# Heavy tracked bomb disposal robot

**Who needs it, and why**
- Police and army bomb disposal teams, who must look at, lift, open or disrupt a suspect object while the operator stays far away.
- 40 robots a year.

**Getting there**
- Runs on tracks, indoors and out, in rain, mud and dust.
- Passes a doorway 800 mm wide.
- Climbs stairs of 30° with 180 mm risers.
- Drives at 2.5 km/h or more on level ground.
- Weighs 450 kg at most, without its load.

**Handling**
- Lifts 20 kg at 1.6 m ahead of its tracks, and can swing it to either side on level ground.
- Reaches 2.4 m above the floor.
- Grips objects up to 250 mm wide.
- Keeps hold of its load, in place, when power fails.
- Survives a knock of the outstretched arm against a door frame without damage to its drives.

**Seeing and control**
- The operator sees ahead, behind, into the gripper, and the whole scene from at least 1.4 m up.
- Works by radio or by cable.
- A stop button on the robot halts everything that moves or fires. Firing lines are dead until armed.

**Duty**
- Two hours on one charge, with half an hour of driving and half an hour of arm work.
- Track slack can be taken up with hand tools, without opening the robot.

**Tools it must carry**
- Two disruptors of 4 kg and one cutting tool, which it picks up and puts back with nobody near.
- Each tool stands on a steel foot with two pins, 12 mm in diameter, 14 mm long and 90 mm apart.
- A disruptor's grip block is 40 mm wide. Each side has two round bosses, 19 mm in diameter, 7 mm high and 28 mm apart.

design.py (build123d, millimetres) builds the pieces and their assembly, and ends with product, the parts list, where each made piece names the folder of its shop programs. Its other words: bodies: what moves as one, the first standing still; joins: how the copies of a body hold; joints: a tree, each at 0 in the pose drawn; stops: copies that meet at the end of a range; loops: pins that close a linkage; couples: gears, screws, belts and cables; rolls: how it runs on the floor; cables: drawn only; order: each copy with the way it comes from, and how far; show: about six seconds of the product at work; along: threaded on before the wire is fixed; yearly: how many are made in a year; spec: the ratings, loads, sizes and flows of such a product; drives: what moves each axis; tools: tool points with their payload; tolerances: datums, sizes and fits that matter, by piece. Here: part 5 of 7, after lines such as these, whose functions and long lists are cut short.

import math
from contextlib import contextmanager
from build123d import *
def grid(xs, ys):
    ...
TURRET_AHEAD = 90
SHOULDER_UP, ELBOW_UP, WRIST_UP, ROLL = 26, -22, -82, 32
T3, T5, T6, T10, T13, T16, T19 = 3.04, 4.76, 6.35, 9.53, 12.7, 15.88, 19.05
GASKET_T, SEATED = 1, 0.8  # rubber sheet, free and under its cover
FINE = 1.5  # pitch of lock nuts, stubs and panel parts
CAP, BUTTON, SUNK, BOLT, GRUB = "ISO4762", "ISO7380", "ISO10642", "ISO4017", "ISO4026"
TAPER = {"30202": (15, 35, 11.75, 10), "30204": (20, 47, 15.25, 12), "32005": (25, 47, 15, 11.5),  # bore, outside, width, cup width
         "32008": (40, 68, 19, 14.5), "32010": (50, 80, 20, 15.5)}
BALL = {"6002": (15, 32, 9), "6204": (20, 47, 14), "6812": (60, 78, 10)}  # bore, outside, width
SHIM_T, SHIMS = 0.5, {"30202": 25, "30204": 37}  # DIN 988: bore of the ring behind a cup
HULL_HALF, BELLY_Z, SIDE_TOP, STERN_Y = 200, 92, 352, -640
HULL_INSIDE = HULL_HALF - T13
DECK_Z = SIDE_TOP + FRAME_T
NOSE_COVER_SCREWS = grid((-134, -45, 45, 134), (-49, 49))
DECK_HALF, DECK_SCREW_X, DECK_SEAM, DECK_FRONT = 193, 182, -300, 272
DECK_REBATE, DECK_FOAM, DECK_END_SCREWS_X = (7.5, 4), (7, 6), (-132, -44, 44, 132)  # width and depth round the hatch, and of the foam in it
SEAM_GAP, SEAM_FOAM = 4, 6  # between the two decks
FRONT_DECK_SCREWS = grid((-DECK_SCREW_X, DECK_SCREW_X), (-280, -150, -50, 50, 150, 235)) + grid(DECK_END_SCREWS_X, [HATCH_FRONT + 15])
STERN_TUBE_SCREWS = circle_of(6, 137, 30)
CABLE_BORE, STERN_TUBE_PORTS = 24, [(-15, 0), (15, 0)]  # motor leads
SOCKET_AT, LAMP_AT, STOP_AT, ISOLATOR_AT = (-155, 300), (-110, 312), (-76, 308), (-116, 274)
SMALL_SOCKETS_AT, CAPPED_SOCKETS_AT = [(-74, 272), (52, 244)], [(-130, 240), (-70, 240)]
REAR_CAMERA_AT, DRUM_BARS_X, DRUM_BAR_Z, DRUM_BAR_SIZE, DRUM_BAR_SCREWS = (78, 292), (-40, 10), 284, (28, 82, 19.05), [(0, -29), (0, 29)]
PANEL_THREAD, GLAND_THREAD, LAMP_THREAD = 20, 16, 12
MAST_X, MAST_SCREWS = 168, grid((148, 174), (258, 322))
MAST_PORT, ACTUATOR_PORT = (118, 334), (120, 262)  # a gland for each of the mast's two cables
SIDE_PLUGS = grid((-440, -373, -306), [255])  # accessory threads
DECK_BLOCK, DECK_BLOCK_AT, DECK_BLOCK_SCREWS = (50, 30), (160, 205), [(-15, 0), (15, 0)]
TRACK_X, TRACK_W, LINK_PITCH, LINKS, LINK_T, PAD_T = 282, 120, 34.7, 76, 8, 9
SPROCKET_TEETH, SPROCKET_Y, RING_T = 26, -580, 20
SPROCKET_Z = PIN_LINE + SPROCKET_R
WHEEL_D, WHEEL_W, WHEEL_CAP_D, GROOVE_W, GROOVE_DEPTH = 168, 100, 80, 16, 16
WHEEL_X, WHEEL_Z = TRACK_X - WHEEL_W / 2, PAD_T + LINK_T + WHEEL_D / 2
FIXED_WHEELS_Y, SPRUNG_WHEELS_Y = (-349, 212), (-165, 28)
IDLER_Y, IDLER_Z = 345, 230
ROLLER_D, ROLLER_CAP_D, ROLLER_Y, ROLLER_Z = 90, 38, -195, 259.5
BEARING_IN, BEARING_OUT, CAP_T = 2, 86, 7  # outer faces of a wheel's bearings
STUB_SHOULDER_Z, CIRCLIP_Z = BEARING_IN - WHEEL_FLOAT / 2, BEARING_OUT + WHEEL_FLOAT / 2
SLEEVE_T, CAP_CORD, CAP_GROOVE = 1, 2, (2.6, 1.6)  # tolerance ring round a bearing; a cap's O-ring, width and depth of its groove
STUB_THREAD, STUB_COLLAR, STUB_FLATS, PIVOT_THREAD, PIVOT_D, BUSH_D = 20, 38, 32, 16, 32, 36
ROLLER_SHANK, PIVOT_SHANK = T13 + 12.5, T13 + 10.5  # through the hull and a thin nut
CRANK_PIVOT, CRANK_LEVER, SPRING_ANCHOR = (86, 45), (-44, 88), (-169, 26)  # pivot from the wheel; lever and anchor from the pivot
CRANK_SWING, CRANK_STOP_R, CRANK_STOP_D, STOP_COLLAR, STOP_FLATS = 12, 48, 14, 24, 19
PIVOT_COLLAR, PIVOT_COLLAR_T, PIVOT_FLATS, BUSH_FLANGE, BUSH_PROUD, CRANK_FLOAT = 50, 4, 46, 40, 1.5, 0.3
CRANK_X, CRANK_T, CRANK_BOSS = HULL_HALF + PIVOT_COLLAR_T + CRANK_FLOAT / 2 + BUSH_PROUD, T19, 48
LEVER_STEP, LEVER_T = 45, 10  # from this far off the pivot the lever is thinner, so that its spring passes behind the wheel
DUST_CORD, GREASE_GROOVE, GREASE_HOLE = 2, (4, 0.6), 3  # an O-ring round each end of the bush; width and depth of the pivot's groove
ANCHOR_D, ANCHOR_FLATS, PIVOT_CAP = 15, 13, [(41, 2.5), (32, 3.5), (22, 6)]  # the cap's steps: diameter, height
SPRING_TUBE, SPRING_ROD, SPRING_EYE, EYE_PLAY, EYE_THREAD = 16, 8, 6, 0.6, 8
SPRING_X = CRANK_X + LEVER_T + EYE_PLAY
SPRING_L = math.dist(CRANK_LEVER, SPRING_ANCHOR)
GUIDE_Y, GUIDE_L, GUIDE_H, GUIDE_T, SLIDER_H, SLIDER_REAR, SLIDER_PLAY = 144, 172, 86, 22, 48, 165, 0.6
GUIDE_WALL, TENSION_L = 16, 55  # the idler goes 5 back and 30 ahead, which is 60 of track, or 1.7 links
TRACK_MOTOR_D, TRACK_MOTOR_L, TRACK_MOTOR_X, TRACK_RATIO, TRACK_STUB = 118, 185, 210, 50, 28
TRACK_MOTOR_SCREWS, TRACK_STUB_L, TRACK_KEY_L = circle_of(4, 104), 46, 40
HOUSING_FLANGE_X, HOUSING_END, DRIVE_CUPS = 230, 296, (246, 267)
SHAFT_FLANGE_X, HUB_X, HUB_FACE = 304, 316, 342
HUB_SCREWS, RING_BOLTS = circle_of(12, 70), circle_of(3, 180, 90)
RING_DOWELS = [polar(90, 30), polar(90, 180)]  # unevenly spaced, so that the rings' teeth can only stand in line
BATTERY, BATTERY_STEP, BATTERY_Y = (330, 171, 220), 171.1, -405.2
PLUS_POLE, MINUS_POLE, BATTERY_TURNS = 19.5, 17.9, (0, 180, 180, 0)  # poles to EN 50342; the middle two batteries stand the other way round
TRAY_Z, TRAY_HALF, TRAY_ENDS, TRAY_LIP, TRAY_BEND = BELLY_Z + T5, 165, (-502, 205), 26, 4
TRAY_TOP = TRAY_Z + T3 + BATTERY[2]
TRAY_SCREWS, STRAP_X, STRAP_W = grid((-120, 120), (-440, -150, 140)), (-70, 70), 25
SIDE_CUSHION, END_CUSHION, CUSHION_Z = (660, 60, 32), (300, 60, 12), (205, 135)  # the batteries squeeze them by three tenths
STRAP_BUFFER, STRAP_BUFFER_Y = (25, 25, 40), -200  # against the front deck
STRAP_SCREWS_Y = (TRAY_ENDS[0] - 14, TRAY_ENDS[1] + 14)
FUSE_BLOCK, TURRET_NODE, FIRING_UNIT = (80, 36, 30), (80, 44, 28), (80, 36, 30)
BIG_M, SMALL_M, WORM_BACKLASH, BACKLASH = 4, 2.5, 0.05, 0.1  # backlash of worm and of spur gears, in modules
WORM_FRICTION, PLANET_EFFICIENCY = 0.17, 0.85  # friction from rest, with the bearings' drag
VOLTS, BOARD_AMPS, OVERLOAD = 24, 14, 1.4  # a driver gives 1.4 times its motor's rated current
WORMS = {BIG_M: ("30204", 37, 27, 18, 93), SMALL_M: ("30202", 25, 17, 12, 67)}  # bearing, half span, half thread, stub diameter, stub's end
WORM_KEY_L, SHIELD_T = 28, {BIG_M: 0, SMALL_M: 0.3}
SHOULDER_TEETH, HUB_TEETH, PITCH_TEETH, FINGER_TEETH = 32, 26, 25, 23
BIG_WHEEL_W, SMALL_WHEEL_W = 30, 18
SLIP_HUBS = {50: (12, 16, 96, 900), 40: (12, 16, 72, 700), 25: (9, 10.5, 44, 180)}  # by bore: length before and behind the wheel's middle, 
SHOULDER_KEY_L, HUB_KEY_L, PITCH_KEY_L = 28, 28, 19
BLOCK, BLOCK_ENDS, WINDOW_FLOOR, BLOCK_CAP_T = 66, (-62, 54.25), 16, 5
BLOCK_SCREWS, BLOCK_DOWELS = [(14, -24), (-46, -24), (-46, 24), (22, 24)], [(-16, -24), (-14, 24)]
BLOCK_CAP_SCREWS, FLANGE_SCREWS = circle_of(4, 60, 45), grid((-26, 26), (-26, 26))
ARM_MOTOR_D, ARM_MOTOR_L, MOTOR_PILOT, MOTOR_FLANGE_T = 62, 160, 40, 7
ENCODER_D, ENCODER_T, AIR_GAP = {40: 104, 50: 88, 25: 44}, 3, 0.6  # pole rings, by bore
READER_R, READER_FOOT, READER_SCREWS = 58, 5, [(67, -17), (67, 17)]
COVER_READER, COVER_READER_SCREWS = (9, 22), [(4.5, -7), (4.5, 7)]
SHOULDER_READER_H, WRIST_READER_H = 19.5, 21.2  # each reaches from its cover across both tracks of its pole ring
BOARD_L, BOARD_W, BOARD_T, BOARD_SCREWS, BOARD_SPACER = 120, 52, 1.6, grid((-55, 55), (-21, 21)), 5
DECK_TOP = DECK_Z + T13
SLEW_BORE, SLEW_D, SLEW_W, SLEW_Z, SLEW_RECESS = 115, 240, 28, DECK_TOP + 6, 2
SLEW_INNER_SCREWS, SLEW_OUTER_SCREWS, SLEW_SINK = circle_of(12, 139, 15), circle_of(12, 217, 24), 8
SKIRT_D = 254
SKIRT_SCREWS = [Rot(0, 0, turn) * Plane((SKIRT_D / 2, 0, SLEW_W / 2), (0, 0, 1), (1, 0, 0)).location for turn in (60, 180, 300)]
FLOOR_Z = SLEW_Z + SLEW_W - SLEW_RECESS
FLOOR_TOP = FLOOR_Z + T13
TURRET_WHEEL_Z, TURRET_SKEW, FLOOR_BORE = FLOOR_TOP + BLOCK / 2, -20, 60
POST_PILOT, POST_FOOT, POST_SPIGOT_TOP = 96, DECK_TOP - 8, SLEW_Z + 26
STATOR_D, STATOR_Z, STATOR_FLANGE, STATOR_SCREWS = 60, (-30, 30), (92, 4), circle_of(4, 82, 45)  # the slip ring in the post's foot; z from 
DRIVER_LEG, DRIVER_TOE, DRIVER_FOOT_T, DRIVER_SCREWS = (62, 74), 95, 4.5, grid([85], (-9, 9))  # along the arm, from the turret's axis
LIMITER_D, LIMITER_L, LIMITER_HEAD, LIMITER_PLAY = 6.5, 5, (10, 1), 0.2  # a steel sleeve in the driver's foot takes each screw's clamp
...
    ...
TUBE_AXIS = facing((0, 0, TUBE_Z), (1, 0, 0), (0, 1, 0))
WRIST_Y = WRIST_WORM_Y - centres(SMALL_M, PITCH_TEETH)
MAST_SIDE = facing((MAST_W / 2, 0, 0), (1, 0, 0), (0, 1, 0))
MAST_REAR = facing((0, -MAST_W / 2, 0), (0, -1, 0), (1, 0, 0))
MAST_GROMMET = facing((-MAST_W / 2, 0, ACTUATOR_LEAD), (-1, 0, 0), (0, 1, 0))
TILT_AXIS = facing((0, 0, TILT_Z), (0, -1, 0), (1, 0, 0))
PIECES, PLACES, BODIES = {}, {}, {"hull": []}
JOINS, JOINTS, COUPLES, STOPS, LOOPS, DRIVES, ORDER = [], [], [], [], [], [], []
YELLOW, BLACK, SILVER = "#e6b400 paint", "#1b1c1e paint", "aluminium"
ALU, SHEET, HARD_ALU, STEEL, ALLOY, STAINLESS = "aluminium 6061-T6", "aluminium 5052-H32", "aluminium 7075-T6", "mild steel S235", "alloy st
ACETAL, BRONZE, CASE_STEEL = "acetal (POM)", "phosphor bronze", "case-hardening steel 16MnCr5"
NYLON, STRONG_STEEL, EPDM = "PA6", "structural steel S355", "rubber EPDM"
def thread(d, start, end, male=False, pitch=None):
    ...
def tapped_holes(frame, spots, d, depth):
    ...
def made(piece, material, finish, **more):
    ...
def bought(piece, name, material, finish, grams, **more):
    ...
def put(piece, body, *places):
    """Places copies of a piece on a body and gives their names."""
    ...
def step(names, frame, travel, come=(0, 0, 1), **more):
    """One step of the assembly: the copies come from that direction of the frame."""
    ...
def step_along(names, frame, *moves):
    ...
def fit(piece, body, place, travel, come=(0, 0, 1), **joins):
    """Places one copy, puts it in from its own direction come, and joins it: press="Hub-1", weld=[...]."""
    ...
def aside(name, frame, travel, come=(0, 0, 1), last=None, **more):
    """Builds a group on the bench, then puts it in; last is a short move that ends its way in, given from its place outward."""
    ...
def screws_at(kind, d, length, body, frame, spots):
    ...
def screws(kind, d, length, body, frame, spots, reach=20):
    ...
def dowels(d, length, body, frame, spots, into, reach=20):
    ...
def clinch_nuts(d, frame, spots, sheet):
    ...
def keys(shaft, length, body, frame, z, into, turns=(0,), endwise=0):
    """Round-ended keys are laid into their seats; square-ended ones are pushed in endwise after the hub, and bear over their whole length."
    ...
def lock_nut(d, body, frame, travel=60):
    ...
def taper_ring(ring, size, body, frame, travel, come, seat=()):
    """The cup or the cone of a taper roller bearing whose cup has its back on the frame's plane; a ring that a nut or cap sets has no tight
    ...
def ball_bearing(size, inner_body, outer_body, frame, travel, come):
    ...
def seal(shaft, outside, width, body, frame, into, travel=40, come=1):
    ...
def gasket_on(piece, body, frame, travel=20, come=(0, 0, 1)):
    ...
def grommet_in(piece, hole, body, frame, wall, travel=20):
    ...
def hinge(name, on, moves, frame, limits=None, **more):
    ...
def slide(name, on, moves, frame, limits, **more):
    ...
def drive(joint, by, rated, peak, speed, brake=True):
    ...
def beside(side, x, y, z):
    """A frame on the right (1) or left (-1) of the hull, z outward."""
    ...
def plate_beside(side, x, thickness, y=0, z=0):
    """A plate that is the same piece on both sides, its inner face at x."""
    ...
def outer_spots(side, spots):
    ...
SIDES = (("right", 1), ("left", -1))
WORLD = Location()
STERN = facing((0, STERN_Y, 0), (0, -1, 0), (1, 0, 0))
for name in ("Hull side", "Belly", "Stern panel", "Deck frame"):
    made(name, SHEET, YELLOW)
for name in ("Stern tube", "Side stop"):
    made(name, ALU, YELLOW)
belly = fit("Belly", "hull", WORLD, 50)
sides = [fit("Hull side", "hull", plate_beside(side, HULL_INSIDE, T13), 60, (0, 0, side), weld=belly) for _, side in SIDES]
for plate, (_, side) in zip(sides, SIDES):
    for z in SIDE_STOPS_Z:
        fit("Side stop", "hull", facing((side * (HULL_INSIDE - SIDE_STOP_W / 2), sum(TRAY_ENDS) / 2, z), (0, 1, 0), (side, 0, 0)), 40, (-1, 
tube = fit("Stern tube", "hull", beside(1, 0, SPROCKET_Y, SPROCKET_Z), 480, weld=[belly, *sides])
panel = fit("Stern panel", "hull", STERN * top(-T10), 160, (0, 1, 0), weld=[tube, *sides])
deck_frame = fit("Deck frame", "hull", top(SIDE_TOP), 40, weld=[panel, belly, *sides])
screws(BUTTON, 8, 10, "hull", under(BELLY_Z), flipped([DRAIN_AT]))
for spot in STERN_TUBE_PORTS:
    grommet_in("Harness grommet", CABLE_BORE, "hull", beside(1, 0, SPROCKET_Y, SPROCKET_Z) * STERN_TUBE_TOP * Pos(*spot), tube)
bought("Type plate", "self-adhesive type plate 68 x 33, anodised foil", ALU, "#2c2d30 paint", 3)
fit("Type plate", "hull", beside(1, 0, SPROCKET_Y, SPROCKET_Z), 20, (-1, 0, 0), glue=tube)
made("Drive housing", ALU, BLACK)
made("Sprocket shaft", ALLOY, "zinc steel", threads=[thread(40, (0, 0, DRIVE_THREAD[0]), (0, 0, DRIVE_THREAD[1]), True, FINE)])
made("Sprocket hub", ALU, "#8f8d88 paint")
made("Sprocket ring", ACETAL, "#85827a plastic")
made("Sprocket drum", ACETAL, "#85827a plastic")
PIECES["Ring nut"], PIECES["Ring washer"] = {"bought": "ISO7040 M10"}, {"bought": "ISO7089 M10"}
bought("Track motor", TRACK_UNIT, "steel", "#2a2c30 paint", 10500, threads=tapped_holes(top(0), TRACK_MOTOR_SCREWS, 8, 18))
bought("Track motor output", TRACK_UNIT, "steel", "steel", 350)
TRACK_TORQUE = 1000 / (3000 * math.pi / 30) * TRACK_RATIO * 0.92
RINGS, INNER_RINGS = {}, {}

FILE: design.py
for word, side in SIDES:
    axle, body = beside(side, 0, SPROCKET_Y, SPROCKET_Z), f"{word} sprocket"
    with aside(f"{word} track drive", axle, 260):
        housing = fit("Drive housing", "hull", axle, 20)
        inner, outer = axle * under(DRIVE_CUPS[0]), axle * top(DRIVE_CUPS[1])
        for seat in (inner, outer):
            taper_ring("Cup", "32008", "hull", seat, 60, 1, housing)
        shaft = f"Sprocket shaft-{len(PLACES.get('Sprocket shaft', [])) + 1}"
        taper_ring("Cone", "32008", body, outer, 60, 1, shaft)
        seal(50, 68, 8, "hull", axle * under(HOUSING_END), housing, come=-1)
        fit("Sprocket shaft", body, axle, 150)
        taper_ring("Cone", "32008", body, inner, 90, 1)
        lock_nut(40, body, axle * under(DRIVE_CONES[0]), 70)
        keys(TRACK_STUB, TRACK_KEY_L, body, axle, DRIVE_KEY_X, shaft)
        motor = put("Track motor", "hull", axle * top(TRACK_MOTOR_X)) + put("Track motor output", body, axle * top(TRACK_MOTOR_X))
        step(motor, axle, 60, (0, 0, -1))
        screws(CAP, 8, 25, "hull", axle * top(HOUSING_FLANGE_X - 9), TRACK_MOTOR_SCREWS, 90)
    screws(BUTTON, 8, 25, "hull", axle * top(HOUSING_FLANGE_X), STERN_TUBE_SCREWS, 90)
    with aside(body, axle, 130):
        fit("Sprocket hub", body, axle, 20)
        RINGS[word] = fit("Sprocket ring", body, axle * top(RINGS_X[1]), 40, (0, 0, -1))
        drum = fit("Sprocket drum", body, axle * top(RINGS_X[0] + RING_T), 30, (0, 0, -1))
        dowels(8, 80, body, axle * under(RINGS_X[0] + RING_T / 2), flipped(RING_DOWELS), drum)
        INNER_RINGS[word] = fit("Sprocket ring", body, axle * top(RINGS_X[0]), 30, (0, 0, -1))
        screws(BOLT, 10, 120, body, axle * top(HUB_BACK + 5), RING_BOLTS)
        for name, x in (("Ring washer", RINGS_X[0]), ("Ring nut", RINGS_X[0] - 2)):
            step(put(name, body, *[axle * Pos(*spot) * under(x) for spot in RING_BOLTS]), axle, 30, (0, 0, -1))
    screws(CAP, 5, 30, body, axle * top(HUB_FACE - 5), HUB_SCREWS)
    hinge(f"{word} track", "hull", body, facing((side * TRACK_X, SPROCKET_Y, SPROCKET_Z), (-1, 0, 0), (0, 1, 0)))
    drive(f"{word} track", motor, TRACK_TORQUE, 2 * TRACK_TORQUE, 3000 * 6 / TRACK_RATIO)  # 49 A rated, 98 A for a tow or a stair

# Running gear
for name in ("Road wheel", "Return roller"):
    made(name, NYLON, "#8c8a86 plastic")
for name in ("Wheel cap", "Roller cap"):
    made(name, NYLON, "#3a3c40 plastic")
for name, foot, shank in (("Wheel stub", CRANK_X + CRANK_T, CRANK_T - 0.9), ("Fixed stub", HULL_HALF + T16, T16 - 0.9), ("Roller stub", HULL_HALF, ROLLER_SHANK)):
    made(name, ALLOY, "zinc steel", threads=[thread(STUB_THREAD, (0, 0, foot - WHEEL_X - shank), (0, 0, foot - WHEEL_X - 3), True, FINE)])
stub_hole = lambda x, y, t=T16: [thread(STUB_THREAD, (x, y, 0), (x, y, t), pitch=FINE)]
CRANKS = {1: "Bell crank", -1: "Left bell crank"}
for side, name in CRANKS.items():
    made(name, STRONG_STEEL, BLACK, threads=stub_hole(-CRANK_PIVOT[0], -CRANK_PIVOT[1], side * CRANK_T))
bought("Grease nipple", "grease nipple DIN 71412 A, M6", STEEL, "zinc steel", 2.5, threads=[thread(6, (0, 0, 0), (0, 0, -5), True)])
made("Wheel carrier", STRONG_STEEL, BLACK, threads=stub_hole(0, 0))
made("Idler slider", ALLOY, BLACK, threads=stub_hole(0, 0))
made("Idler guide", ALU, BLACK)
made("Crank bush", BRONZE, "bronze")
made("Crank pivot", ALLOY, "zinc steel", threads=[thread(PIVOT_THREAD, (0, 0, -PIVOT_SHANK), (0, 0, -5), True, FINE)])
made("Pivot cap", STAINLESS, "stainless steel")
made("Stop pin", ALLOY, "zinc steel", threads=[thread(10, (0, 0, -12.5), (0, 0, -2.5), True)])
made("Spring anchor", STAINLESS, "stainless steel", threads=[thread(8, (0, 0, -11), (0, 0, -2), True)])
PIECES["Hull side"]["threads"] = [hole for at, d in ((SPRING_ANCHOR, 8), (CRANK_STOP_AT, 10)) for hole in tapped_holes(top(T13), [from_pivot(y, at) for y in SPRUNG_WHEELS_Y], d, T13)]
PIECES["Stub nut"], PIECES["Pivot nut"], PIECES["Tension nut"] = {"bought": "ISO4035 M20x1.5"}, {"bought": "ISO4035 M16x1.5"}, {"bought": "ISO4035 M8"}
bought("Wheel circlip", "retaining ring for a shaft of 20 (DIN 471)", "spring steel", "blackened steel", 1.3)
bought("Roller circlip", "retaining ring for a shaft of 15 (DIN 471)", "spring steel", "blackened steel", 0.7)
bought("Eye screw", "low head shoulder screw 8 x 7, M6", "stainless steel 304", "stainless steel", 7, threads=[thread(6, (0, 0, 0), (0, 0, -EYE_THREAD), True)])
bought("Gas spring tube", "gas traction spring with eyes 8/16, stroke 30, 400 N", STEEL, BLACK, 90)
bought("Gas spring rod", "gas traction spring with eyes 8/16, stroke 30, 400 N", "steel C45", "chrome", 45)
bought("Link belt", f"modular link chain belt, pitch {LINK_PITCH}, {TRACK_W} wide, {LINKS} links with steel pins, guide lugs, tooth windows and dovetail slots", "PA6", "#77736b plastic", 4200)
made("Track pad", "rubber NR", "#45423e rubber")


def wheel_on(stub, carrier, name, frame, ring, belt, roller=False):
    """A wheel with its two bearings, circlip and cap, turned by the track; it slides onto its stub by hand."""
    kind, size, cap_d = ("Roller", "6002", ROLLER_CAP_D) if roller else ("Wheel", "6204", WHEEL_CAP_D)
    (_, outside, width), o_ring = BALL[size], f"{cap_d - 2 * CAP_CORD}x{CAP_CORD}"
    bought(f"Tolerance ring {size}", f"tolerance ring AN {outside} x {width}", "stainless steel 301", "stainless steel", round(outside * width * 0.01, 1))
    PIECES[f"O-ring {o_ring}"] = {"bought": f"ORING {o_ring}"}
    with aside(name, frame, 130):
        wheel = fit("Return roller" if roller else "Road wheel", name, frame, 20)
        for z, come in ((BEARING_IN, -1), (BEARING_OUT - width, 1)):
            sleeve = fit(f"Tolerance ring {size}", name, frame * top(z), 50, (0, 0, come), press=wheel)
            _, outer = ball_bearing(size, carrier, name, frame * top(z), 50, come)
            JOINS.append([outer, sleeve, "press"])
    fit(f"{kind} circlip", carrier, frame * top(CIRCLIP_Z), 40, snap=stub)
    with aside(f"{name} cap", frame, 30):
        fit(f"{kind} cap", name, frame * top(WHEEL_W - CAP_T), 20, press=wheel)
        fit(f"O-ring {o_ring}", name, frame * top(WHEEL_W - CAP_T / 2), 10)
    hinge(name, carrier, name, facing(frame.position, (-1, 0, 0), (0, 1, 0)))
    COUPLES.append({"follows": name, "drive": name.split()[0] + " track", "between": [wheel, ring], "belt": belt})


for number, (word, side) in enumerate(SIDES, 1):
    belt, skin = f"Link belt-{number}", beside(side, HULL_HALF, 0, 0)
    screws(GRUB, 8, 12, "hull", skin, outer_spots(side, SIDE_PLUGS))
    for which, y in zip(("second", "third"), SPRUNG_WHEELS_Y):
        arm, pivot, at = f"{word} {which} crank", beside(side, HULL_HALF, *pivot_of(y)), beside(side, WHEEL_X, y, WHEEL_Z)
        stop_pin = fit("Stop pin", "hull", beside(side, HULL_HALF, *from_pivot(y, CRANK_STOP_AT)), 30)
        anchor = beside(side, HULL_HALF, *from_pivot(y, SPRING_ANCHOR))
        fit("Spring anchor", "hull", anchor, 30)
        fit("Crank pivot", "hull", pivot, 50)
        fit("Pivot nut", "hull", pivot * under(-T13), 35)
        with aside(arm, pivot, 50):
            crank = fit(CRANKS[side], arm, plate_beside(side, CRANK_X, 0, *pivot_of(y)), 20)
            hub = facing((side * CRANK_X, *pivot_of(y)), (side, 0, 0), (0, 1, 0))
            fit("Crank bush", arm, hub, 40, (0, 0, -1), press=crank)
            fit("Grease nipple", arm, hub * grease_way(CRANK_BOSS / 2), 20)
            for bore, z, come in ((BUSH_FLANGE, -(BUSH_PROUD + CRANK_FLOAT / 2) / 2, -1), (BUSH_D, CRANK_T + (BUSH_PROUD + CRANK_FLOAT / 2) / 2, 1)):
                PIECES[f"O-ring {bore}x{DUST_CORD}"] = {"bought": f"ORING {bore}x{DUST_CORD}"}
                fit(f"O-ring {bore}x{DUST_CORD}", arm, hub * top(z), 10, (0, 0, come))
            stub = fit("Wheel stub", arm, at, 40)
        fit("Pivot cap", "hull", pivot * top(PIVOT_END), 20)
        screws(SUNK, 8, 16, "hull", pivot * top(PIVOT_END + PIVOT_CAP[-1][1]), [(0, 0)])
        lever = beside(side, CRANK_X + LEVER_T, *from_pivot(y, CRANK_LEVER))
        strut = facing((lever * top(EYE_PLAY)).position, (side, 0, 0), (0, SPRING_ANCHOR[0] - CRANK_LEVER[0], SPRING_ANCHOR[1] - CRANK_LEVER[1]))
        step(put("Gas spring tube", f"{arm} spring tube", strut) + put("Gas spring rod", f"{arm} spring rod", strut), strut, 120)
        fit("Eye screw", arm, lever, 30)
        fit("Eye screw", "hull", anchor * top(SPRING_X - HULL_HALF - EYE_PLAY), 30)
        wheel_on(stub, arm, f"{word} {which} wheel", at, RINGS[word], belt)
        hinge(arm, "hull", arm, facing(pivot.position, (-1, 0, 0), (0, 1, 0)), (0, CRANK_SWING))
        STOPS.extend({"joint": arm, "at": angle, "between": [crank, stop_pin]} for angle in (0, CRANK_SWING))
        hinge(f"{arm} spring eye", arm, f"{arm} spring tube", strut)
        slide(f"{arm} spring", f"{arm} spring tube", f"{arm} spring rod", strut * SPRING_AXIS, (-2, 28))
        LOOPS.append({"between": [f"{arm} spring rod", "hull"], "at": point(strut, SPRING_L, 0, 0), "axis": [1, 0, 0]})
    for end, y in zip(("rear", "front"), FIXED_WHEELS_Y):
        fit("Wheel carrier", "hull", plate_beside(side, HULL_HALF, T16, y, WHEEL_Z), 30, (0, 0, side))
        screws(BUTTON, 10, 30, "hull", skin * top(T16), outer_spots(side, carrier_screws(y)))
        at = beside(side, WHEEL_X, y, WHEEL_Z)
        wheel_on(fit("Fixed stub", "hull", at, 40), "hull", f"{word} {end} wheel", at, RINGS[word], belt)
    fit("Idler slider", "hull", plate_beside(side, HULL_HALF, T16, IDLER_Y, IDLER_Z), 30, (0, 0, side))
    guide = facing((side * HULL_HALF, GUIDE_Y, IDLER_Z), (side, 0, 0), (0, 1, 0))
    with aside(f"{word} idler guide", guide, 40):
        fit("Idler guide", "hull", guide, 20)
        screws(GRUB, 8, TENSION_L, "hull", guide * TENSION_SCREW * top(GUIDE_Y + TENSION_L - SLIDER_REAR), [(0, 0)])
        fit("Tension nut", "hull", guide * TENSION_SCREW, 20)
    screws(CAP, 6, 25, "hull", guide * top(GUIDE_T - 6), GUIDE_SPOTS)
    at = beside(side, WHEEL_X, IDLER_Y, IDLER_Z)
    wheel_on(fit("Fixed stub", "hull", at, 40), "hull", f"{word} idler", at, INNER_RINGS[word], belt)
    at = beside(side, WHEEL_X, ROLLER_Y, ROLLER_Z)
    stub = fit("Roller stub", "hull", at, 50)
    fit("Stub nut", "hull", beside(side, HULL_INSIDE, ROLLER_Y, ROLLER_Z) * under(0), 35)
    wheel_on(stub, "hull", f"{word} roller", at, RINGS[word], belt, roller=True)
    lane = Plane.YZ.offset(side * TRACK_X).location
    links = put("Link belt", "hull", lane)
    pads = put("Track pad", "hull", *[lane * link * Pos(0, -LINK_T / 2) for link in link_frames()])
    ORDER.append({"group": f"{word} belt", "steps": [{"put": links}, {"put": pads, "from": [side, 0, 0], "travel": TRACK_W + 20}]})
    ORDER.append({"put": [f"@{word} belt"], "in_place": "threaded"})
    JOINS.extend([cleat, belt, "glue"] for cleat in pads)

# Stern panel and nose
made("Drum bar", ALU, YELLOW)
for name, sold_as, finish, grams, d, spots in (
        ("Charging socket", "charging socket 24 V 30 A with cap, IP67", "#4c4a40 plastic", 70, PANEL_THREAD, [SOCKET_AT]),
        ("Capped socket", "circular connector 12 pin with metal cap, IP67", "aluminium", 45, PANEL_THREAD, CAPPED_SOCKETS_AT),
        ("Small socket", "circular connector 4 pin with cap, IP67", "black plastic", 20, LAMP_THREAD, SMALL_SOCKETS_AT),
        ("Ready lamp", "signal lamp 24 V 0.5 W, green, IP67", "#22d060 plastic", 10, LAMP_THREAD, [LAMP_AT]),
        ("Stop button", "emergency stop button 24 V 3 A, 30 mm head, 2 NC, IP67", "#c0161c plastic", 40, PANEL_THREAD, [STOP_AT]),
        ("Rear camera", "driving camera 12 V 2 W, IP67", BLACK, 180, PANEL_THREAD, [REAR_CAMERA_AT])):
    bought(name, sold_as, "PA6-GF30", finish, grams, threads=[thread(d, (0, 0, 0), (0, 0, -T10 - 1), True, FINE)])
    step(put(name, "hull", *[STERN * Pos(*spot) for spot in spots]), STERN, 70)
ISOLATOR_UNIT = "battery isolator 24 V 200 A with knob, IP67"
bought("Isolator", ISOLATOR_UNIT, "PA6-GF30", "black plastic", 160, threads=[thread(PANEL_THREAD, (0, 0, -T10), (0, 0, 0), True, FINE)])
bought("Isolator knob", ISOLATOR_UNIT, "PA6-GF30", "black plastic", 20)
step_along(put("Isolator", "hull", STERN * Pos(*ISOLATOR_AT)), WORLD, (0, 30, 0), (0, 0, 140))  # through the rear deck's hatch
fit("Isolator knob", "hull", STERN * Pos(*ISOLATOR_AT), 30)
for x in DRUM_BARS_X:
    fit("Drum bar", "hull", STERN * Pos(x, DRUM_BAR_Z), 30)
    screws(CAP, 6, 20, "hull", STERN * Pos(x, DRUM_BAR_Z, DRUM_BAR_SIZE[2] - 7), DRUM_BAR_SCREWS)
bought("Front camera", "driving camera with flange 12 V 2 W, IP67", ALU, BLACK, 120)
gasket_on("Camera gasket", "hull", NOSE_FACE)
fit("Front camera", "hull", NOSE_FACE * top(SEATED), 30)
screws(CAP, 4, 10, "hull", NOSE_FACE * top(SEATED + 4), FRONT_CAMERA_SCREWS, 30)

# Worm drives
for name in ("Worm block", "Right worm block"):
    made(name, ALU, SILVER)
made("Block cap", HARD_ALU, SILVER)

for name in ("Large worm", "Small worm"):
    made(name, CASE_STEEL, "ground steel")
# Each joint's wheel sits on a slip hub, between the worm and the arm: a knock from outside turns the joint and spares the teeth
WHEELS = {"Shoulder wheel": (BIG_M, SHOULDER_TEETH, BIG_WHEEL_W, 50, 1370, 1170), "Hub wheel": (BIG_M, HUB_TEETH, BIG_WHEEL_W, 40, 1075, 540),
          "Pitch wheel": (SMALL_M, PITCH_TEETH, SMALL_WHEEL_W, 25, 230, 135), "Finger wheel": (SMALL_M, FINGER_TEETH, SMALL_WHEEL_W, FINGER_PIN, 335, 0)}  # bore, grams of wheel and hub
for name, (m, teeth, width, bore, grams, hub_grams) in WHEELS.items():
    sold_as = f"throated worm wheel, module {m}, {teeth} teeth, {width} wide, aluminium bronze CuAl10Ni5Fe4, bore {bore}"
    if hub_grams:
        sold_as += f", on a keyed steel cone slip hub set to {SLIP_HUBS[bore][3]} N m"
        bought(f"Slip hub {bore}", sold_as, ALLOY, "blackened steel", hub_grams)
    bought(name, sold_as, "aluminium bronze CuAl10Ni5Fe4", "bronze", grams)
bought("Bearing shield", "steel sealing ring 30202 AV", "spring steel", "zinc steel", 2)
for name, bore, grams in (("Encoder ring", 40, 170), ("Shoulder encoder ring", 50, 95), ("Pitch encoder ring", 25, 24)):
    bought(name, f"magnetic pole ring {ENCODER_D[bore]}, bore {bore}, two tracks", "steel", "steel", grams)
bought("Encoder reader", "absolute magnetic encoder reader 18 bit with a turn counter that needs no power, SSI, 3.3 V 0.1 A", "PA6-GF30", "#2a56a0 plastic", 45)
for name, high in (("Cover reader", SHOULDER_READER_H), ("Wrist reader", WRIST_READER_H)):
    bought(name, f"absolute magnetic encoder reader 18 bit, {high} high, SSI, 3.3 V 0.1 A", "PA6-GF30", "#2a56a0 plastic", 8, threads=tapped_holes(under(0), COVER_READER_SCREWS, 3, 8))
made("Driver board", "FR4", "green plastic")
bought("Board spacer", f"spacer 6 x 3.2 x {BOARD_SPACER}", NYLON, "white plastic", 0.1)
HALLS, ABSOLUTE, SERVO = "Hall sensors", "Hall sensors, multi-turn absolute encoder", "built-in CAN driver, multi-turn absolute encoder"
GEAR_MOTORS = {"Turret": (200, 3200, 60, HALLS), "Shoulder": (200, 3200, 100, HALLS), "Elbow": (200, 3200, 100, HALLS), "Telescope": (170, 9000, 26, ABSOLUTE),
               "Pitch": (70, 4500, 110, SERVO), "Roll": (50, 3000, 300, SERVO), "Grip": (70, 4500, 216, SERVO)}  # watts, rpm, ratio, sensors


def gear_motor(axis, d, grams, **more):
    watts, rpm, ratio, sensors = GEAR_MOTORS[axis]
    sold_as = f"brushless planetary gear motor {d} mm, 24 V {watts} W, {rpm} rpm, {ratio} to 1, sealed output, spring brake, {sensors}, leads with keyed plugs"
    bought(f"{axis} motor", sold_as, "steel", "#2a2c30 paint", grams, **more)
    bought(f"{axis} motor shaft", sold_as, "steel C45", "steel", 200 if d == ARM_MOTOR_D else 80)


def motor_torque(axis):
    watts, rpm, ratio, _ = GEAR_MOTORS[axis]
    return watts / (rpm * math.pi / 30) * ratio * PLANET_EFFICIENCY


def motor_speed(axis):
    _, rpm, ratio, _ = GEAR_MOTORS[axis]
    return rpm * 6 / ratio


def motor_in(axis, body, rotor, frame, turned_frame, travel=40):
    pair = put(f"{axis} motor", body, frame) + put(f"{axis} motor shaft", rotor, turned_frame)
    step(pair, frame, travel, (0, 0, -1))
    return pair


def in_mesh(axis, wheel, teeth):
    """The worm's frame, turned so that its groove takes the wheel's nearest tooth; x of axis points at the wheel."""
    along, _, toward = (Vector(way(axis, d)) for d in ((0, 0, 1), (0, 1, 0), (1, 0, 0)))
    tooth = Vector(way(wheel, (1, 0, 0)))
    return axis * Rot(0, 0, -teeth * math.degrees(math.atan2(tooth.dot(along), -tooth.dot(toward))))


def worm_bearing(m, axis, end):
    """The back of the cup at the worm's motor end (-1) or cap end (1)."""
    return axis * (top(-cup_back(m)) if end < 0 else under(cup_back(m)))


def shield_on(rotor, seat, travel, come):
    fit("Bearing shield", rotor, seat * top(TAPER["30202"][2]), travel, (0, 0, come))


def worm_closed(m, body, rotor, axis):
    """The second cup, and a shim under the cap that is picked to take up the end float."""
    size = WORMS[m][0]
    taper_ring("Cup", size, body, worm_bearing(m, axis, 1), 45, -1)
    bought(f"Shim ring {size}", f"shim ring {SHIMS[size]} x {TAPER[size][1]} x {SHIM_T}, steel, DIN 988", "spring steel", "steel", 2)
    fit(f"Shim ring {size}", body, axis * top(cup_back(m)), 30)
    hinge(rotor, body, rotor, axis)


def worm_in(m, body, rotor, axis, travel):
    """A worm between its two taper roller bearings, put in from the cap's end."""
    size, _, _, stub, _ = WORMS[m]
    taper_ring("Cup", size, body, worm_bearing(m, axis, -1), travel, 1)
    with aside(rotor, axis, travel + 45):
        screw = fit("Large worm" if m == BIG_M else "Small worm", rotor, axis, 20)
        for end in (-1, 1):
            if SHIELD_T[m]:
                shield_on(rotor, worm_bearing(m, axis, end), 60, -1)
            taper_ring("Cone", size, rotor, worm_bearing(m, axis, end), 70, -1, screw)
        keys(stub, WORM_KEY_L, rotor, axis, worm_key(m), screw, endwise=0 if m == BIG_M else -40)
    worm_closed(m, body, rotor, axis)
    return screw


def wheel_in(piece, body, frame, toward, travel, come=(0, 0, 1)):
    """A worm wheel with its slip hub."""
    wheel, hub = put(piece, body, frame) + put(f"Slip hub {WHEELS[piece][3]}", body, frame)
    step([wheel, hub], toward, travel, come)
    return wheel


def cartridge(axis, rotor, body, carrier, foot, wall, wheel_piece, wheel_body, wheel_frame, spots=BLOCK_SCREWS, mirrored=False):
    """Builds a worm cartridge, meshes its wheel from the side, and screws both onto the dowels in their carrier's wall; gives worm, motor and wheel."""
    hand, line = flipped if mirrored else list, foot * WORM_AXIS * Rot(0, 0, 180 * mirrored)
    turning = in_mesh(line, wheel_frame, WHEELS[wheel_piece][1])
    gear_motor(axis, ARM_MOTOR_D, 2400)
    dowels(6, 16, body, foot * top(8.5), hand(BLOCK_DOWELS), carrier, 70)
    with aside(f"{rotor} cartridge", foot, 110):
        fit("Right worm block" if mirrored else "Worm block", body, foot, 20)
        screw = worm_in(BIG_M, body, rotor, turning, 130)
        fit("Block cap", body, line * top(BLOCK_ENDS[1]), 20)
        screws(SUNK, 5, 12, body, line * top(BLOCK_ENDS[1] + BLOCK_CAP_T), BLOCK_CAP_SCREWS)
        motor = motor_in(axis, body, rotor, line * top(BLOCK_ENDS[0]), turning * top(BLOCK_ENDS[0]), 50)
        screws(CAP, 5, 14, body, line * under(BLOCK_ENDS[0] - MOTOR_FLANGE_T), FLANGE_SCREWS, 165)
        wheel = wheel_in(wheel_piece, wheel_body, wheel_frame, line, 60, (1, 0, 0))
    screws(SUNK, 8, 20, body, foot * under(-wall), flipped(hand(spots)))
    return screw, motor, wheel


def worm_drive(joint, axis, piece, sense, *stages):
    """Each stage is a worm's body, the worm, its motor and its wheel. A joint has one drive: the shoulder's names its right motor, and is rated for both."""
    m, teeth = WHEELS[piece][:2]
    COUPLES.extend({"follows": rotor, "drive": joint, "ratio": sense * teeth, "between": [screw, wheel]} for rotor, screw, _, wheel in stages)
    rated = len(stages) * motor_torque(axis) * teeth * worm_efficiency(m)
    drive(joint, stages[0][2], rated, OVERLOAD * rated, motor_speed(axis) / teeth)


def reader_on(body, frame):
    fit("Encoder reader", body, frame, 90)
    screws(CAP, 4, 10, body, frame * top(READER_FOOT), READER_SCREWS, 90)


def cover_reader_on(piece, body, inside, t, length):
    """inside lies on the cover's inner face."""
    fit(piece, body, inside, 30)
    screws(BUTTON, 3, length, body, inside * under(-t), COVER_READER_SCREWS)


def boards_on(body, frames):
    for frame in frames:
        step(put("Board spacer", body, *[frame * Pos(*spot) for spot in BOARD_SCREWS]), frame, 100)
        fit("Driver board", body, frame * top(BOARD_SPACER), 100)
        screws(CAP, 3, 12, body, frame * top(BOARD_SPACER + BOARD_T), BOARD_SCREWS, 100)


def unit_on(piece, size, body, frame):
    fit(piece, body, frame, 100)
    screws(CAP, 4, 8, body, frame * top(3), unit_screws(size), 100)


# Mast
MAST = Pos(MAST_X, MAST_Y)
for name in ("Mast tube", "Mast bracket", "Chain bracket", "Inner mast", "Mast head"):
    made(name, ALU, BLACK)
made("Mast stay", ALU, BLACK)
made("Chain plate", SHEET, BLACK)
made("Actuator block", ALU, SILVER)
for name in ("Mast bush", "Mast slider"):
    made(name, "PA12", "black plastic")
MAST_UNIT, HEAD_UNIT = f"tubular linear actuator 24 V 30 W, 300 N, stroke {MAST_STROKE}, built-in CAN driver, end switches", "pan-tilt servo head 24 V 30 W with two worm gear motors, zoom camera and two lamps, IP65"
bought("Mast actuator", MAST_UNIT, ALU, "aluminium", 1100, threads=[thread(10, (0, 0, MAST_BLOCK_Z[1]), (0, 0, MAST_BLOCK_Z[1] - 14), True)])
bought("Mast actuator rod", MAST_UNIT, "stainless steel 304", "stainless steel", 350, threads=[thread(10, (0, 0, MAST_TOP + MAST_FLANGE), (0, 0, MAST_TOP + MAST_FLANGE + 14), True)])
bought("Mast plug", "square tube plug 63.5", "LDPE", "black plastic", 22)
for name, d, takes, grams in (("Cable gland", LAMP_THREAD, "3 to 6.5", 8), ("Large cable gland", GLAND_THREAD, "4.5 to 10", 12)):
    bought(name, f"cable gland M{d} for one cable of {takes}, IP68", "PA6", "black plastic", grams, threads=[thread(d, (0, 0, 0), (0, 0, -T10 - 1), True, FINE)])
for name, grams in (("Head base", 700), ("Head yoke", 1000), ("Head camera", 800)):
    bought(name, HEAD_UNIT, ALU, "#26282a paint", grams)


def camera_head(word, body, seat, heading):
    """heading is the way that the seat's x points, from +x."""
    pan, tilt = HEAD_AIM[word]
    yoke = seat * top(YOKE_Z) * Rot(0, 0, pan - heading)
    parts = put("Head base", body, seat) + put("Head yoke", f"{word} camera yoke", yoke) + put("Head camera", f"{word} camera", yoke * TILT_AXIS * Rot(0, 0, tilt))
    step(parts, seat, 40)
    for side in (1, -1):
        step_along(screws_at(CAP, 5, 16, body, seat * top(HEAD_BASE[2] - 12), [spot for spot in HEAD_SCREWS if spot[1] * side > 0]), seat, (0, 0, 40), (0, side * 90, 0))
    hinge(f"{word} pan", body, f"{word} camera yoke", yoke, (-180, 180))
    hinge(f"{word} tilt", f"{word} camera yoke", f"{word} camera", yoke * TILT_AXIS, (-90 - tilt, 90 - tilt))
    drive(f"{word} pan", parts[:2], 3, 5, 40, brake=False)  # its worms hold it
    drive(f"{word} tilt", parts[1:], 3, 5, 40, brake=False)


fit("Large cable gland", "hull", STERN * Pos(*MAST_PORT), 50)
fit("Cable gland", "hull", STERN * Pos(*ACTUATOR_PORT), 50)
with aside("mast", STERN, 60):
    mast_tube = fit("Mast tube", "hull", MAST, 20)
    fit("Mast stay", "hull", MAST * top(STAY_Z), 220, (0, 0, -1), weld=mast_tube)
    fit("Mast bracket", "hull", STERN, 20, (0, 0, -1), weld=mast_tube)
    fit("Chain bracket", "hull", MAST * top(CHAIN_END[2]), 20, (0, -1, 0), weld=mast_tube)
    with aside("inner mast", MAST, 700):
        inner_mast = fit("Inner mast", "mast", MAST, 20)
        mast_head = fit("Mast head", "mast", MAST * top(MAST_TOP + MAST_FLANGE), 20, weld=inner_mast)
        bush = fit("Mast bush", "hull", MAST * top(MAST_TOP), 550, (0, 0, -1), glue=mast_tube)
        slider = fit("Mast slider", "mast", MAST * top(INNER_MAST_FOOT), 60, (0, 0, -1), glue=inner_mast)
        actuator = put("Mast actuator", "hull", MAST) + put("Mast actuator rod", "mast", MAST)
        step(actuator, MAST, 560, (0, 0, -1))
        fit("Actuator block", "hull", MAST, 30, (0, 0, -1))
    screws(BUTTON, 5, 12, "hull", MAST * MAST_SIDE, MAST_BLOCK_SCREWS)
    fit("Chain plate", "hull", MAST * MAST_REAR, 20)
    screws(BUTTON, 4, 6, "hull", MAST * MAST_REAR * top(T3), CHAIN_PLATE_SCREWS)
    grommet_in("Grommet", 10, "hull", MAST * MAST_GROMMET, mast_tube)
    fit("Mast plug", "hull", MAST * top(MAST_FOOT), 30, (0, 0, -1), press=mast_tube)
step_along(screws_at(CAP, 8, 25, "hull", STERN * under(-T10), flipped(MAST_SCREWS)), WORLD, (0, 60, 0), (-40, 0, 0), (0, 0, 160))
slide("mast", "hull", "mast", MAST, (0, MAST_STROKE))
STOPS += [{"joint": "mast", "at": 0, "between": [mast_head, bush]}, {"joint": "mast", "at": MAST_STROKE, "between": [slider, bush]}]
drive("mast", actuator, 300, 400, 20, brake=False)  # its screw holds it

# Battery tray with the electronics on its end walls
made("Battery tray", SHEET, SILVER)
made("Battery strap", SHEET, SILVER)
bought("Battery", "lead gel battery 12 V 85 Ah, 330 x 171 x 235, with hand grips and one degassing nipple for all cells", "ABS", "#55585c plastic", 25000)
bought("Traction amplifier", "four-quadrant brushless motor driver 24 V 100 A with brake output, CAN, keyed sockets", ALU, "#27408b paint", 600)
bought("Contactor", "contactor 24 V coil, 250 A", "PA6-GF30", "black plastic", 450)
bought("Controller", "vehicle controller 24 V 15 W with CAN, watchdog and video switch", ALU, "aluminium", 800)
bought("Converter", "isolated converter 24 V to 12 V 100 W", ALU, "aluminium", 300)
bought("Fuse holder", "slow bolt-in fuse 150 A with holder", "PA6-GF30", "#b02020 plastic", 120)
bought("Tilt sensor", "two-axis tilt sensor with gyro for moving machines, 12 V 1 W, CAN", ALU, "aluminium", 80)
bought("Fuse box", "blade fuse box 24 V with minus bar, fuses 40 A, 30 A, 10 A, 10 A, 5 A and 3 A", "PA6-GF30", "black plastic", 180)
bought("Side cushion", "self-adhesive foam strip 60 x 32", "foam", "black foam", 120)
bought("End cushion", "self-adhesive foam strip 60 x 12", "foam", "black foam", 20)
bought("Strap buffer", "self-adhesive rubber block 25 x 25 x 40", EPDM, "black rubber", 30)
for plate, (_, side) in zip(sides, SIDES):
    seat = beside(side, HULL_INSIDE, sum(TRAY_ENDS) / 2, CUSHION_Z[0]) * under(0)
    step_along(put("Side cushion", "hull", seat), seat, (0, 0, 50), (0, -220, 0))
    JOINS.append([BODIES["hull"][-1], plate, "glue"])
with aside("battery tray", WORLD, 300):
    tray = fit("Battery tray", "hull", WORLD, 20)
    clinch_nuts(5, under(TRAY_TOP - T3), flipped(grid(STRAP_X, STRAP_SCREWS_Y)), tray)
    for wall, units in TRAY_WALLS:
        clinch_nuts(4, wall * under(-T3), flipped([spot for _, size, at in units for spot in unit_screws(size, at)]), tray)
        fit("End cushion", "hull", wall * Pos(0, CUSHION_Z[1]) * under(-T3), 30, glue=tray)
        for name, size, at in units:
            fit(name, "hull", wall * Pos(*at), 60)
            screws(CAP, 4, 8, "hull", wall * top(3), unit_screws(size, at), 60)
screws(SUNK, 4, 8, "hull", top(TRAY_Z + T3), TRAY_SCREWS, 280)
BATTERIES = [Pos(0, BATTERY_Y + k * BATTERY_STEP, TRAY_Z + T3) * Rot(0, 0, turn) for k, turn in enumerate(BATTERY_TURNS)]
for place in BATTERIES:
    fit("Battery", "hull", place, 300)
for x in STRAP_X:
    fit("Strap buffer", "hull", Pos(x, STRAP_BUFFER_Y, TRAY_TOP + T6), 60, glue=fit("Battery strap", "hull", Pos(x, 0, TRAY_TOP), 80))
screws(CAP, 5, 12, "hull", top(TRAY_TOP + T6), grid(STRAP_X, STRAP_SCREWS_Y), 60)
made("Nose cover", SHEET, YELLOW)
gasket_on("Nose gasket", "hull", NOSE_TOP, 20, (0, -0.5, 1))
fit("Nose cover", "hull", NOSE_TOP * top(SEATED), 20, (0, -0.5, 1))
screws(BUTTON, 4, 8, "hull", NOSE_TOP * top(SEATED + T3), NOSE_COVER_SCREWS)
made("Deck gasket", "foam", "black foam")
fit("Deck gasket", "hull", top(DECK_Z - DECK_REBATE[1]), 20, glue=deck_frame)

# Turret
TURRET = facing((0, 0, 0), (0, -1, 0), (1, 0, 0))
UPPER = TURRET * Pos(*SHOULDER) * Rot(0, 0, SHOULDER_UP)
for name in ("Turret floor", "Right cheek", "Left cheek", "Hood top", "Hood front", "Side box", "Upper arm", "Arm rail", "Turret skirt", "Deck block"):
    made(name, ALU, BLACK)
for name in ("Right cover", "Left cover", "Arm cover", "Lug bar"):
    made(name, SHEET, BLACK)
made("Front deck", ALU, "#56544e paint")
made("Tail cover", "PA12", "#1b1c1e plastic")
made("Turret post", HARD_ALU, SILVER, threads=[thread(40, (0, 0, POST[2] - 1), (0, 0, POST[3]), True, FINE)])
made("Shoulder shaft", ALLOY, "zinc steel", threads=[thread(50, (0, 0, s * (z - 1)), (0, 0, s * SHOULDER_END), True, FINE) for s, z in zip((1, -1), SHOULDER_NUTS)])
made("Shoulder spacer", STAINLESS, "stainless steel")
SLEW_UNIT = f"crossed roller slewing bearing RU178, bore {SLEW_BORE}, outside {SLEW_D}, width {SLEW_W}, sealed"
bought("Slewing inner ring", SLEW_UNIT, "bearing steel 100Cr6", "ground steel", 2900, threads=tapped_holes(top(SLEW_W), SLEW_INNER_SCREWS, 8, SLEW_W))
bought("Slewing outer ring", SLEW_UNIT, "bearing steel 100Cr6", "ground steel", 3900)
bought("Seam strip", f"self-adhesive closed-cell foam strip 10 x {SEAM_FOAM}", "foam", "black foam", 3)
bought("Fuse block", "terminal and fuse block 24 V 60 A with six blade fuses and keyed sockets; it passes 12 V, CAN and video on", "PA6-GF30", "black plastic", 110)
bought("Turret node", "CAN and video junction 12 V and 24 V with a switched 1 A lamp output and keyed sockets", ALU, "aluminium", 140)
TURRET_RING_UNIT = "flange slip ring 60 x 60 on ball bearings, sealed, 2 ways 60 A, 2 ways 10 A, 10 screened signal ways for CAN and video, leads with keyed plugs"
bought("Turret slip ring stator", TURRET_RING_UNIT, ALU, "aluminium", 330)
bought("Turret slip ring rotor", TURRET_RING_UNIT, ALU, "brass", 190)
made("Rotor driver", "PA12", "black plastic")
bought("Compression limiter", f"headed compression limiter for M4, {LIMITER_D} x {LIMITER_L}", STEEL, "zinc steel", 1)
FLOOR, TURRET_WHEEL = top(FLOOR_TOP), top(TURRET_WHEEL_Z)
SHOULDER_STAGES = []
with aside("turret", WORLD, 120):
    floor = fit("Turret floor", "turret", top(FLOOR_Z), 20)
    dowels(6, 20, "turret", FLOOR * top(7.5), both_cheeks(CHEEK_DOWELS), floor)
    turret_worm, turret_motor, turret_wheel = cartridge("Turret", "turret worm", "turret", floor, FLOOR * TURRET_FOOT, FLOOR_WEB, "Hub wheel", "hull", TURRET_WHEEL)
    slew = put("Slewing outer ring", "turret", top(SLEW_Z)) + put("Slewing inner ring", "hull", top(SLEW_Z))
    step(slew, WORLD, 40, (0, 0, -1))
    screws(CAP, 8, 30, "turret", under(SLEW_Z + SLEW_SINK), flipped(SLEW_OUTER_SCREWS))
    post = fit("Turret post", "hull", WORLD, 130, (0, 0, -1))
    keys(40, HUB_KEY_L, "hull", WORLD, POST[1] - HUB_KEY_L / 2, post, (0, 180), 70)
    fit("Encoder ring", "hull", top(POST[1]), 40)
    lock_nut(40, "hull", top(POST[2]))
    reader_on("turret", FLOOR)
    # Both cheeks are slid onto the arm's shaft on the bench, each with its cartridge and wheel, and then stood on the floor's dowels
    with aside("shoulder", WORLD, 330):
        upper_arm = fit("Upper arm", "upper arm", UPPER, 20)
        with aside("shoulder shaft", UPPER, 210):
            shaft = fit("Shoulder shaft", "upper arm", UPPER, 20)
            keys(50, 80, "upper arm", UPPER, ARM_MID, shaft, (0, 180))
        fit("Shoulder spacer", "upper arm", UPPER * under(UPPER_Z[0]), 110)
        for word, side in SIDES:
            outward, rotor = UPPER * (top(0) if side > 0 else under(0)), f"{word} shoulder worm"
            with aside(f"{word} cheek", outward, 100):
                tub = fit(f"{word.title()} cheek", "turret", TURRET, 20)
                seal(60, SHOULDER_SEAL, 7, "turret", outward * top(CHEEK_IN + SEAL_LIP[1]), tub, 90)
                taper_ring("Cup", "32010", "turret", outward * top(SHOULDER_CUP), 90, 1, tub)
                taper_ring("Cone", "32010", "upper arm", outward * top(SHOULDER_CUP), 90, 1)
                for spot in CHEEK_PORTS:
                    grommet_in("Harness grommet", CABLE_BORE, "turret", TURRET * in_cheek(side, spot), tub, 80)
                screw, motor, wheel = cartridge("Shoulder", rotor, "turret", tub, TURRET * SHOULDER_FEET[side], CHEEK_WALL, "Shoulder wheel", "upper arm", outward * top(SHOULDER_WHEEL_Z), mirrored=side > 0)
                SHOULDER_STAGES.append((rotor, screw, motor, wheel))
            keys(50, SHOULDER_KEY_L, "upper arm", outward, SHOULDER_HUB - SHOULDER_KEY_L / 2, shaft, (0, 180), 70)
            if side < 0:
                fit("Shoulder encoder ring", "upper arm", outward * top(SHOULDER_HUB), 40)
            lock_nut(50, "upper arm", outward * top(SHOULDER_NUTS[side < 0]))
    screws(SUNK, 8, 25, "turret", under(FLOOR_Z), both_cheeks(CHEEK_SCREWS))
    fit("Turret skirt", "turret", top(SLEW_Z), 40, (0, 0, -1))
    for side in SKIRT_SCREWS:
        screws(GRUB, 4, 6, "turret", top(SLEW_Z) * side * top(6 - (SKIRT_D - SLEW_D) / 2), [(0, 0)])
    with aside("front deck", WORLD, 30, (0, 0, -1)):
        fit("Seam strip", "hull", facing((0, DECK_SEAM, DECK_Z + 5), (0, -1, 0), (1, 0, 0)), 20, glue=fit("Front deck", "hull", top(DECK_Z), 20))
        fit("Deck block", "hull", Pos(*DECK_BLOCK_AT, DECK_TOP), 20)
        screws(SUNK, 5, 20, "hull", Pos(*DECK_BLOCK_AT, DECK_TOP + T13), DECK_BLOCK_SCREWS)
    screws(CAP, 8, 35, "hull", under(DECK_Z), SLEW_INNER_SCREWS)
    # The slip ring goes in through the deck, its rotor's leads first. The driver is threaded over them, and centres on the rotor's stub before it is screwed down
    step(put("Turret slip ring stator", "hull", top(POST_FOOT)) + put("Turret slip ring rotor", "turret", DRIVER_FRAME * top(POST_FOOT)), WORLD, 70, (0, 0, -1))
    screws(CAP, 4, 10, "hull", under(POST_FOOT - STATOR_FLANGE[1]), STATOR_SCREWS, 40)
    with aside("rotor driver", WORLD, 350):
        rotor_driver = fit("Rotor driver", "turret", DRIVER_FRAME, 20)
        for spot in DRIVER_SCREWS:
            fit("Compression limiter", "turret", DRIVER_FRAME * FLOOR * Pos(*spot, LIMITER_L), 80, glue=rotor_driver)  # epoxy, flush with the foot's sole
    screws(CAP, 4, 12, "turret", DRIVER_FRAME * FLOOR * top(LIMITER_L + LIMITER_HEAD[1]), DRIVER_SCREWS, 330)
screws(SUNK, 8, 25, "hull", top(DECK_TOP), FRONT_DECK_SCREWS)
hinge("turret", "hull", "turret", top(SLEW_Z), (TURRET_AHEAD - 205, TURRET_AHEAD + 205))
worm_drive("turret", "Turret", "Hub wheel", 1, ("turret worm", turret_worm, turret_motor, turret_wheel))
hinge("shoulder", "turret", "upper arm", UPPER, [angle - SHOULDER_UP for angle in SHOULDER_RANGE])
worm_drive("shoulder", "Shoulder", "Shoulder wheel", 1, *SHOULDER_STAGES)
with aside("hood", WORLD, 330):
    hood = fit("Hood top", "turret", top(HOOD_Y), 20)
    grommet_in("Chain grommet", CHAIN_D + 4, "turret", Pos(*flipped([CHAIN_PORT])[0], HOOD_Y + T13), hood)
    fit("Hood front", "turret", facing((HOOD_FRONT - T13, 0, 0), (1, 0, 0), (0, 1, 0)), 20, (0, -1, 0))
    screws(SUNK, 5, 25, "turret", top(HOOD_Y + T13), HOOD_FRONT_SCREWS)
HOOD_SPOTS = grid(HOOD_SCREWS_X, [HOOD_Y + T13 / 2])
screws(BUTTON, 6, 20, "turret", TURRET * top(CHEEK_FLOOR), HOOD_SPOTS, 80)
screws(BUTTON, 6, 20, "turret", TURRET * under(-CHEEK_FLOOR), flipped(HOOD_SPOTS), 80)
for side, (name, size, at) in CHEEK_UNITS.items():
    boards_on("turret", [TURRET * in_cheek(side, spot) for spot in CHEEK_BOARDS[side]])
    unit_on(name, size, "turret", TURRET * in_cheek(side, at))

# Turret covers and fittings
bought("Radio", "data and video radio 12 V 15 W", ALU, "aluminium", 500)
bought("Loudspeaker", "loudspeaker with microphone 12 V 10 W, IP65", "ASA", "#1b1c1e plastic", 300, threads=[thread(10, (0, 0, 0), (0, 0, -10), True)])
bought("Aerial", "whip aerial 433 MHz", "TPU", "black rubber", 25, threads=[thread(6, (0, 0, 0), (0, 0, -6), True)])
bought("Turret lamp", "spot lamp 24 V 10 W LED, IP67", ALU, "#2c2d30 paint", 260, threads=[thread(8, (0, 0, 0), (0, 0, -9), True)])
for name, sold_as, finish, grams in (("Lamp plug", "angled", "nickel", 40), ("Lead plug", "straight", "#5c5f4c paint", 45)):
    bought(name, f"{sold_as} circular connector 4 pin with its panel socket M{LAMP_THREAD}, keyed, IP67", "brass C360", finish, grams, threads=[thread(LAMP_THREAD, (0, 0, 0), (0, 0, -T10 - 1), True, FINE)])
bought("Arm stud", "accessory mounting stud M8", "stainless steel 304", "blackened steel", 34, threads=[thread(8, (0, 0, 0), (0, 0, -9), True)])

PIECES["Nut M6"] = {"bought": "ISO7040 M6"}
COVER_OUT = CHEEK_OUT + SEATED + T5
COVER_FACE = TURRET * top(COVER_OUT)
BOX_SEAT, TAIL_SEAT = COVER_FACE * top(SEATED), TURRET * TURRET_REAR * top(SEATED)
gasket_on("Cheek gasket", "turret", TURRET * top(-CHEEK_OUT - GASKET_T), 20, (0, 0, -1))
with aside("left cover", TURRET, 40, (0, 0, -1)):
    fit("Left cover", "turret", TURRET * top(-COVER_OUT), 20)
    cover_reader_on("Cover reader", "turret", TURRET * top(T5 - COVER_OUT) * SHOULDER_READER, T5, 10)
screws(BUTTON, 4, 12, "turret", TURRET * under(-COVER_OUT), flipped(CHEEK_COVER_SCREWS))
gasket_on("Cheek gasket", "turret", TURRET * top(CHEEK_OUT))
with aside("right cover", TURRET, 40):
    grommet_in("Harness grommet", CABLE_BORE, "turret", COVER_FACE * Pos(*RADIO_PORT), fit("Right cover", "turret", COVER_FACE * top(-T5), 20))
    fit("Lug bar", "turret", COVER_FACE, 30)
    screws(BUTTON, 6, 12, "turret", COVER_FACE * top(T6), LUG_BAR_SCREWS)
screws(BUTTON, 4, 12, "turret", COVER_FACE, CHEEK_COVER_SCREWS)
fit("Radio", "turret", COVER_FACE * Pos(*RADIO_AT), 40)
screws(CAP, 4, 8, "turret", COVER_FACE * top(3), unit_screws(RADIO, RADIO_AT), 40)
gasket_on("Box gasket", "turret", COVER_FACE, 50)
fit("Side box", "turret", BOX_SEAT, 60)
screws(CAP, 4, 30, "turret", BOX_SEAT * top(SIDE_BOX_T - SIDE_BOX_SINK), SIDE_BOX_SCREWS, 30)
screws(BUTTON, 4, 6, "turret", BOX_SEAT * top(SIDE_BOX_T), SIDE_BOX_PLUGS)
fit("Loudspeaker", "turret", BOX_SEAT * SPEAKER_SEAT, 90)
fit("Aerial", "turret", BOX_SEAT * AERIAL_SEAT, 70)
LAMP_SEAT, LAMP_PLUG_SEAT = (TURRET * crest_frame(x, LAMP_Z) for x in (LAMP_X, LAMP_PLUG_X))
fit("Turret lamp", "turret", LAMP_SEAT, 40)
fit("Lamp plug", "turret", LAMP_PLUG_SEAT, 40)
gasket_on("Tail gasket", "turret", TURRET * TURRET_REAR, 110)
fit("Tail cover", "turret", TAIL_SEAT, 110)
screws(BUTTON, 4, 12, "turret", TAIL_SEAT * top(4), TAIL_SCREWS, 130)
LEAD_ENDS = (BOX_SEAT * LEAD_SEAT, TAIL_SEAT * Pos(LEAD_Z, LEAD_Y, 4))
for name, place in zip(("Cable gland", "Lead plug"), LEAD_ENDS):
    fit(name, "turret", place, 30)
grommet_in("Chain grommet", CHAIN_D + 4, "upper arm", UPPER * arm_edge(1) * Pos(CHAIN_ENTRY, 0), upper_arm)
boards_on("upper arm", [UPPER * Pos(x, 0, UPPER_FLOOR) for x in UPPER_BOARDS_X])
unit_on("Fuse block", FUSE_BLOCK, "upper arm", UPPER * Pos(UPPER_FUSES_X, 0, UPPER_FLOOR))
fit("Arm rail", "upper arm", UPPER * arm_edge(1), 30)
screws(SUNK, 4, 12, "upper arm", UPPER * arm_edge(1) * top(T6), grid(RAIL_SCREWS_X, [0]))
step(put("Arm stud", "upper arm", *[UPPER * arm_edge(-1) * Pos(x, 0) for x in UNDER_SOCKETS_X]), UPPER * arm_edge(-1), 30)

# Elbow housing, telescope, wrist and gripper
ELBOW_AXLE = UPPER * Pos(UPPER_L, 0) * under(0)
FORE = UPPER * Pos(UPPER_L, 0) * Rot(0, 0, ELBOW_UP)
TUBE = FORE * TUBE_AXIS
PITCH_AXLE = FORE * Pos(WRIST_X, WRIST_Y) * Rot(0, 0, WRIST_UP) * under(0)
BARREL = PITCH_AXLE * facing((0, 0, -ARM_MID), (1, 0, 0), (0, 0, -1))
GRIP = BARREL * Rot(0, 0, ROLL)
for name in ("Near shell", "Far shell", "Guide collar", "Wrist block"):
    made(name, ALU, BLACK)
made("Wrist cap", HARD_ALU, BLACK)
made("Tube wiper", "felt", "black felt")
made("Cable duct", "PA12", "black plastic")
made("Wheel wiper", "rubber NBR", "black rubber")
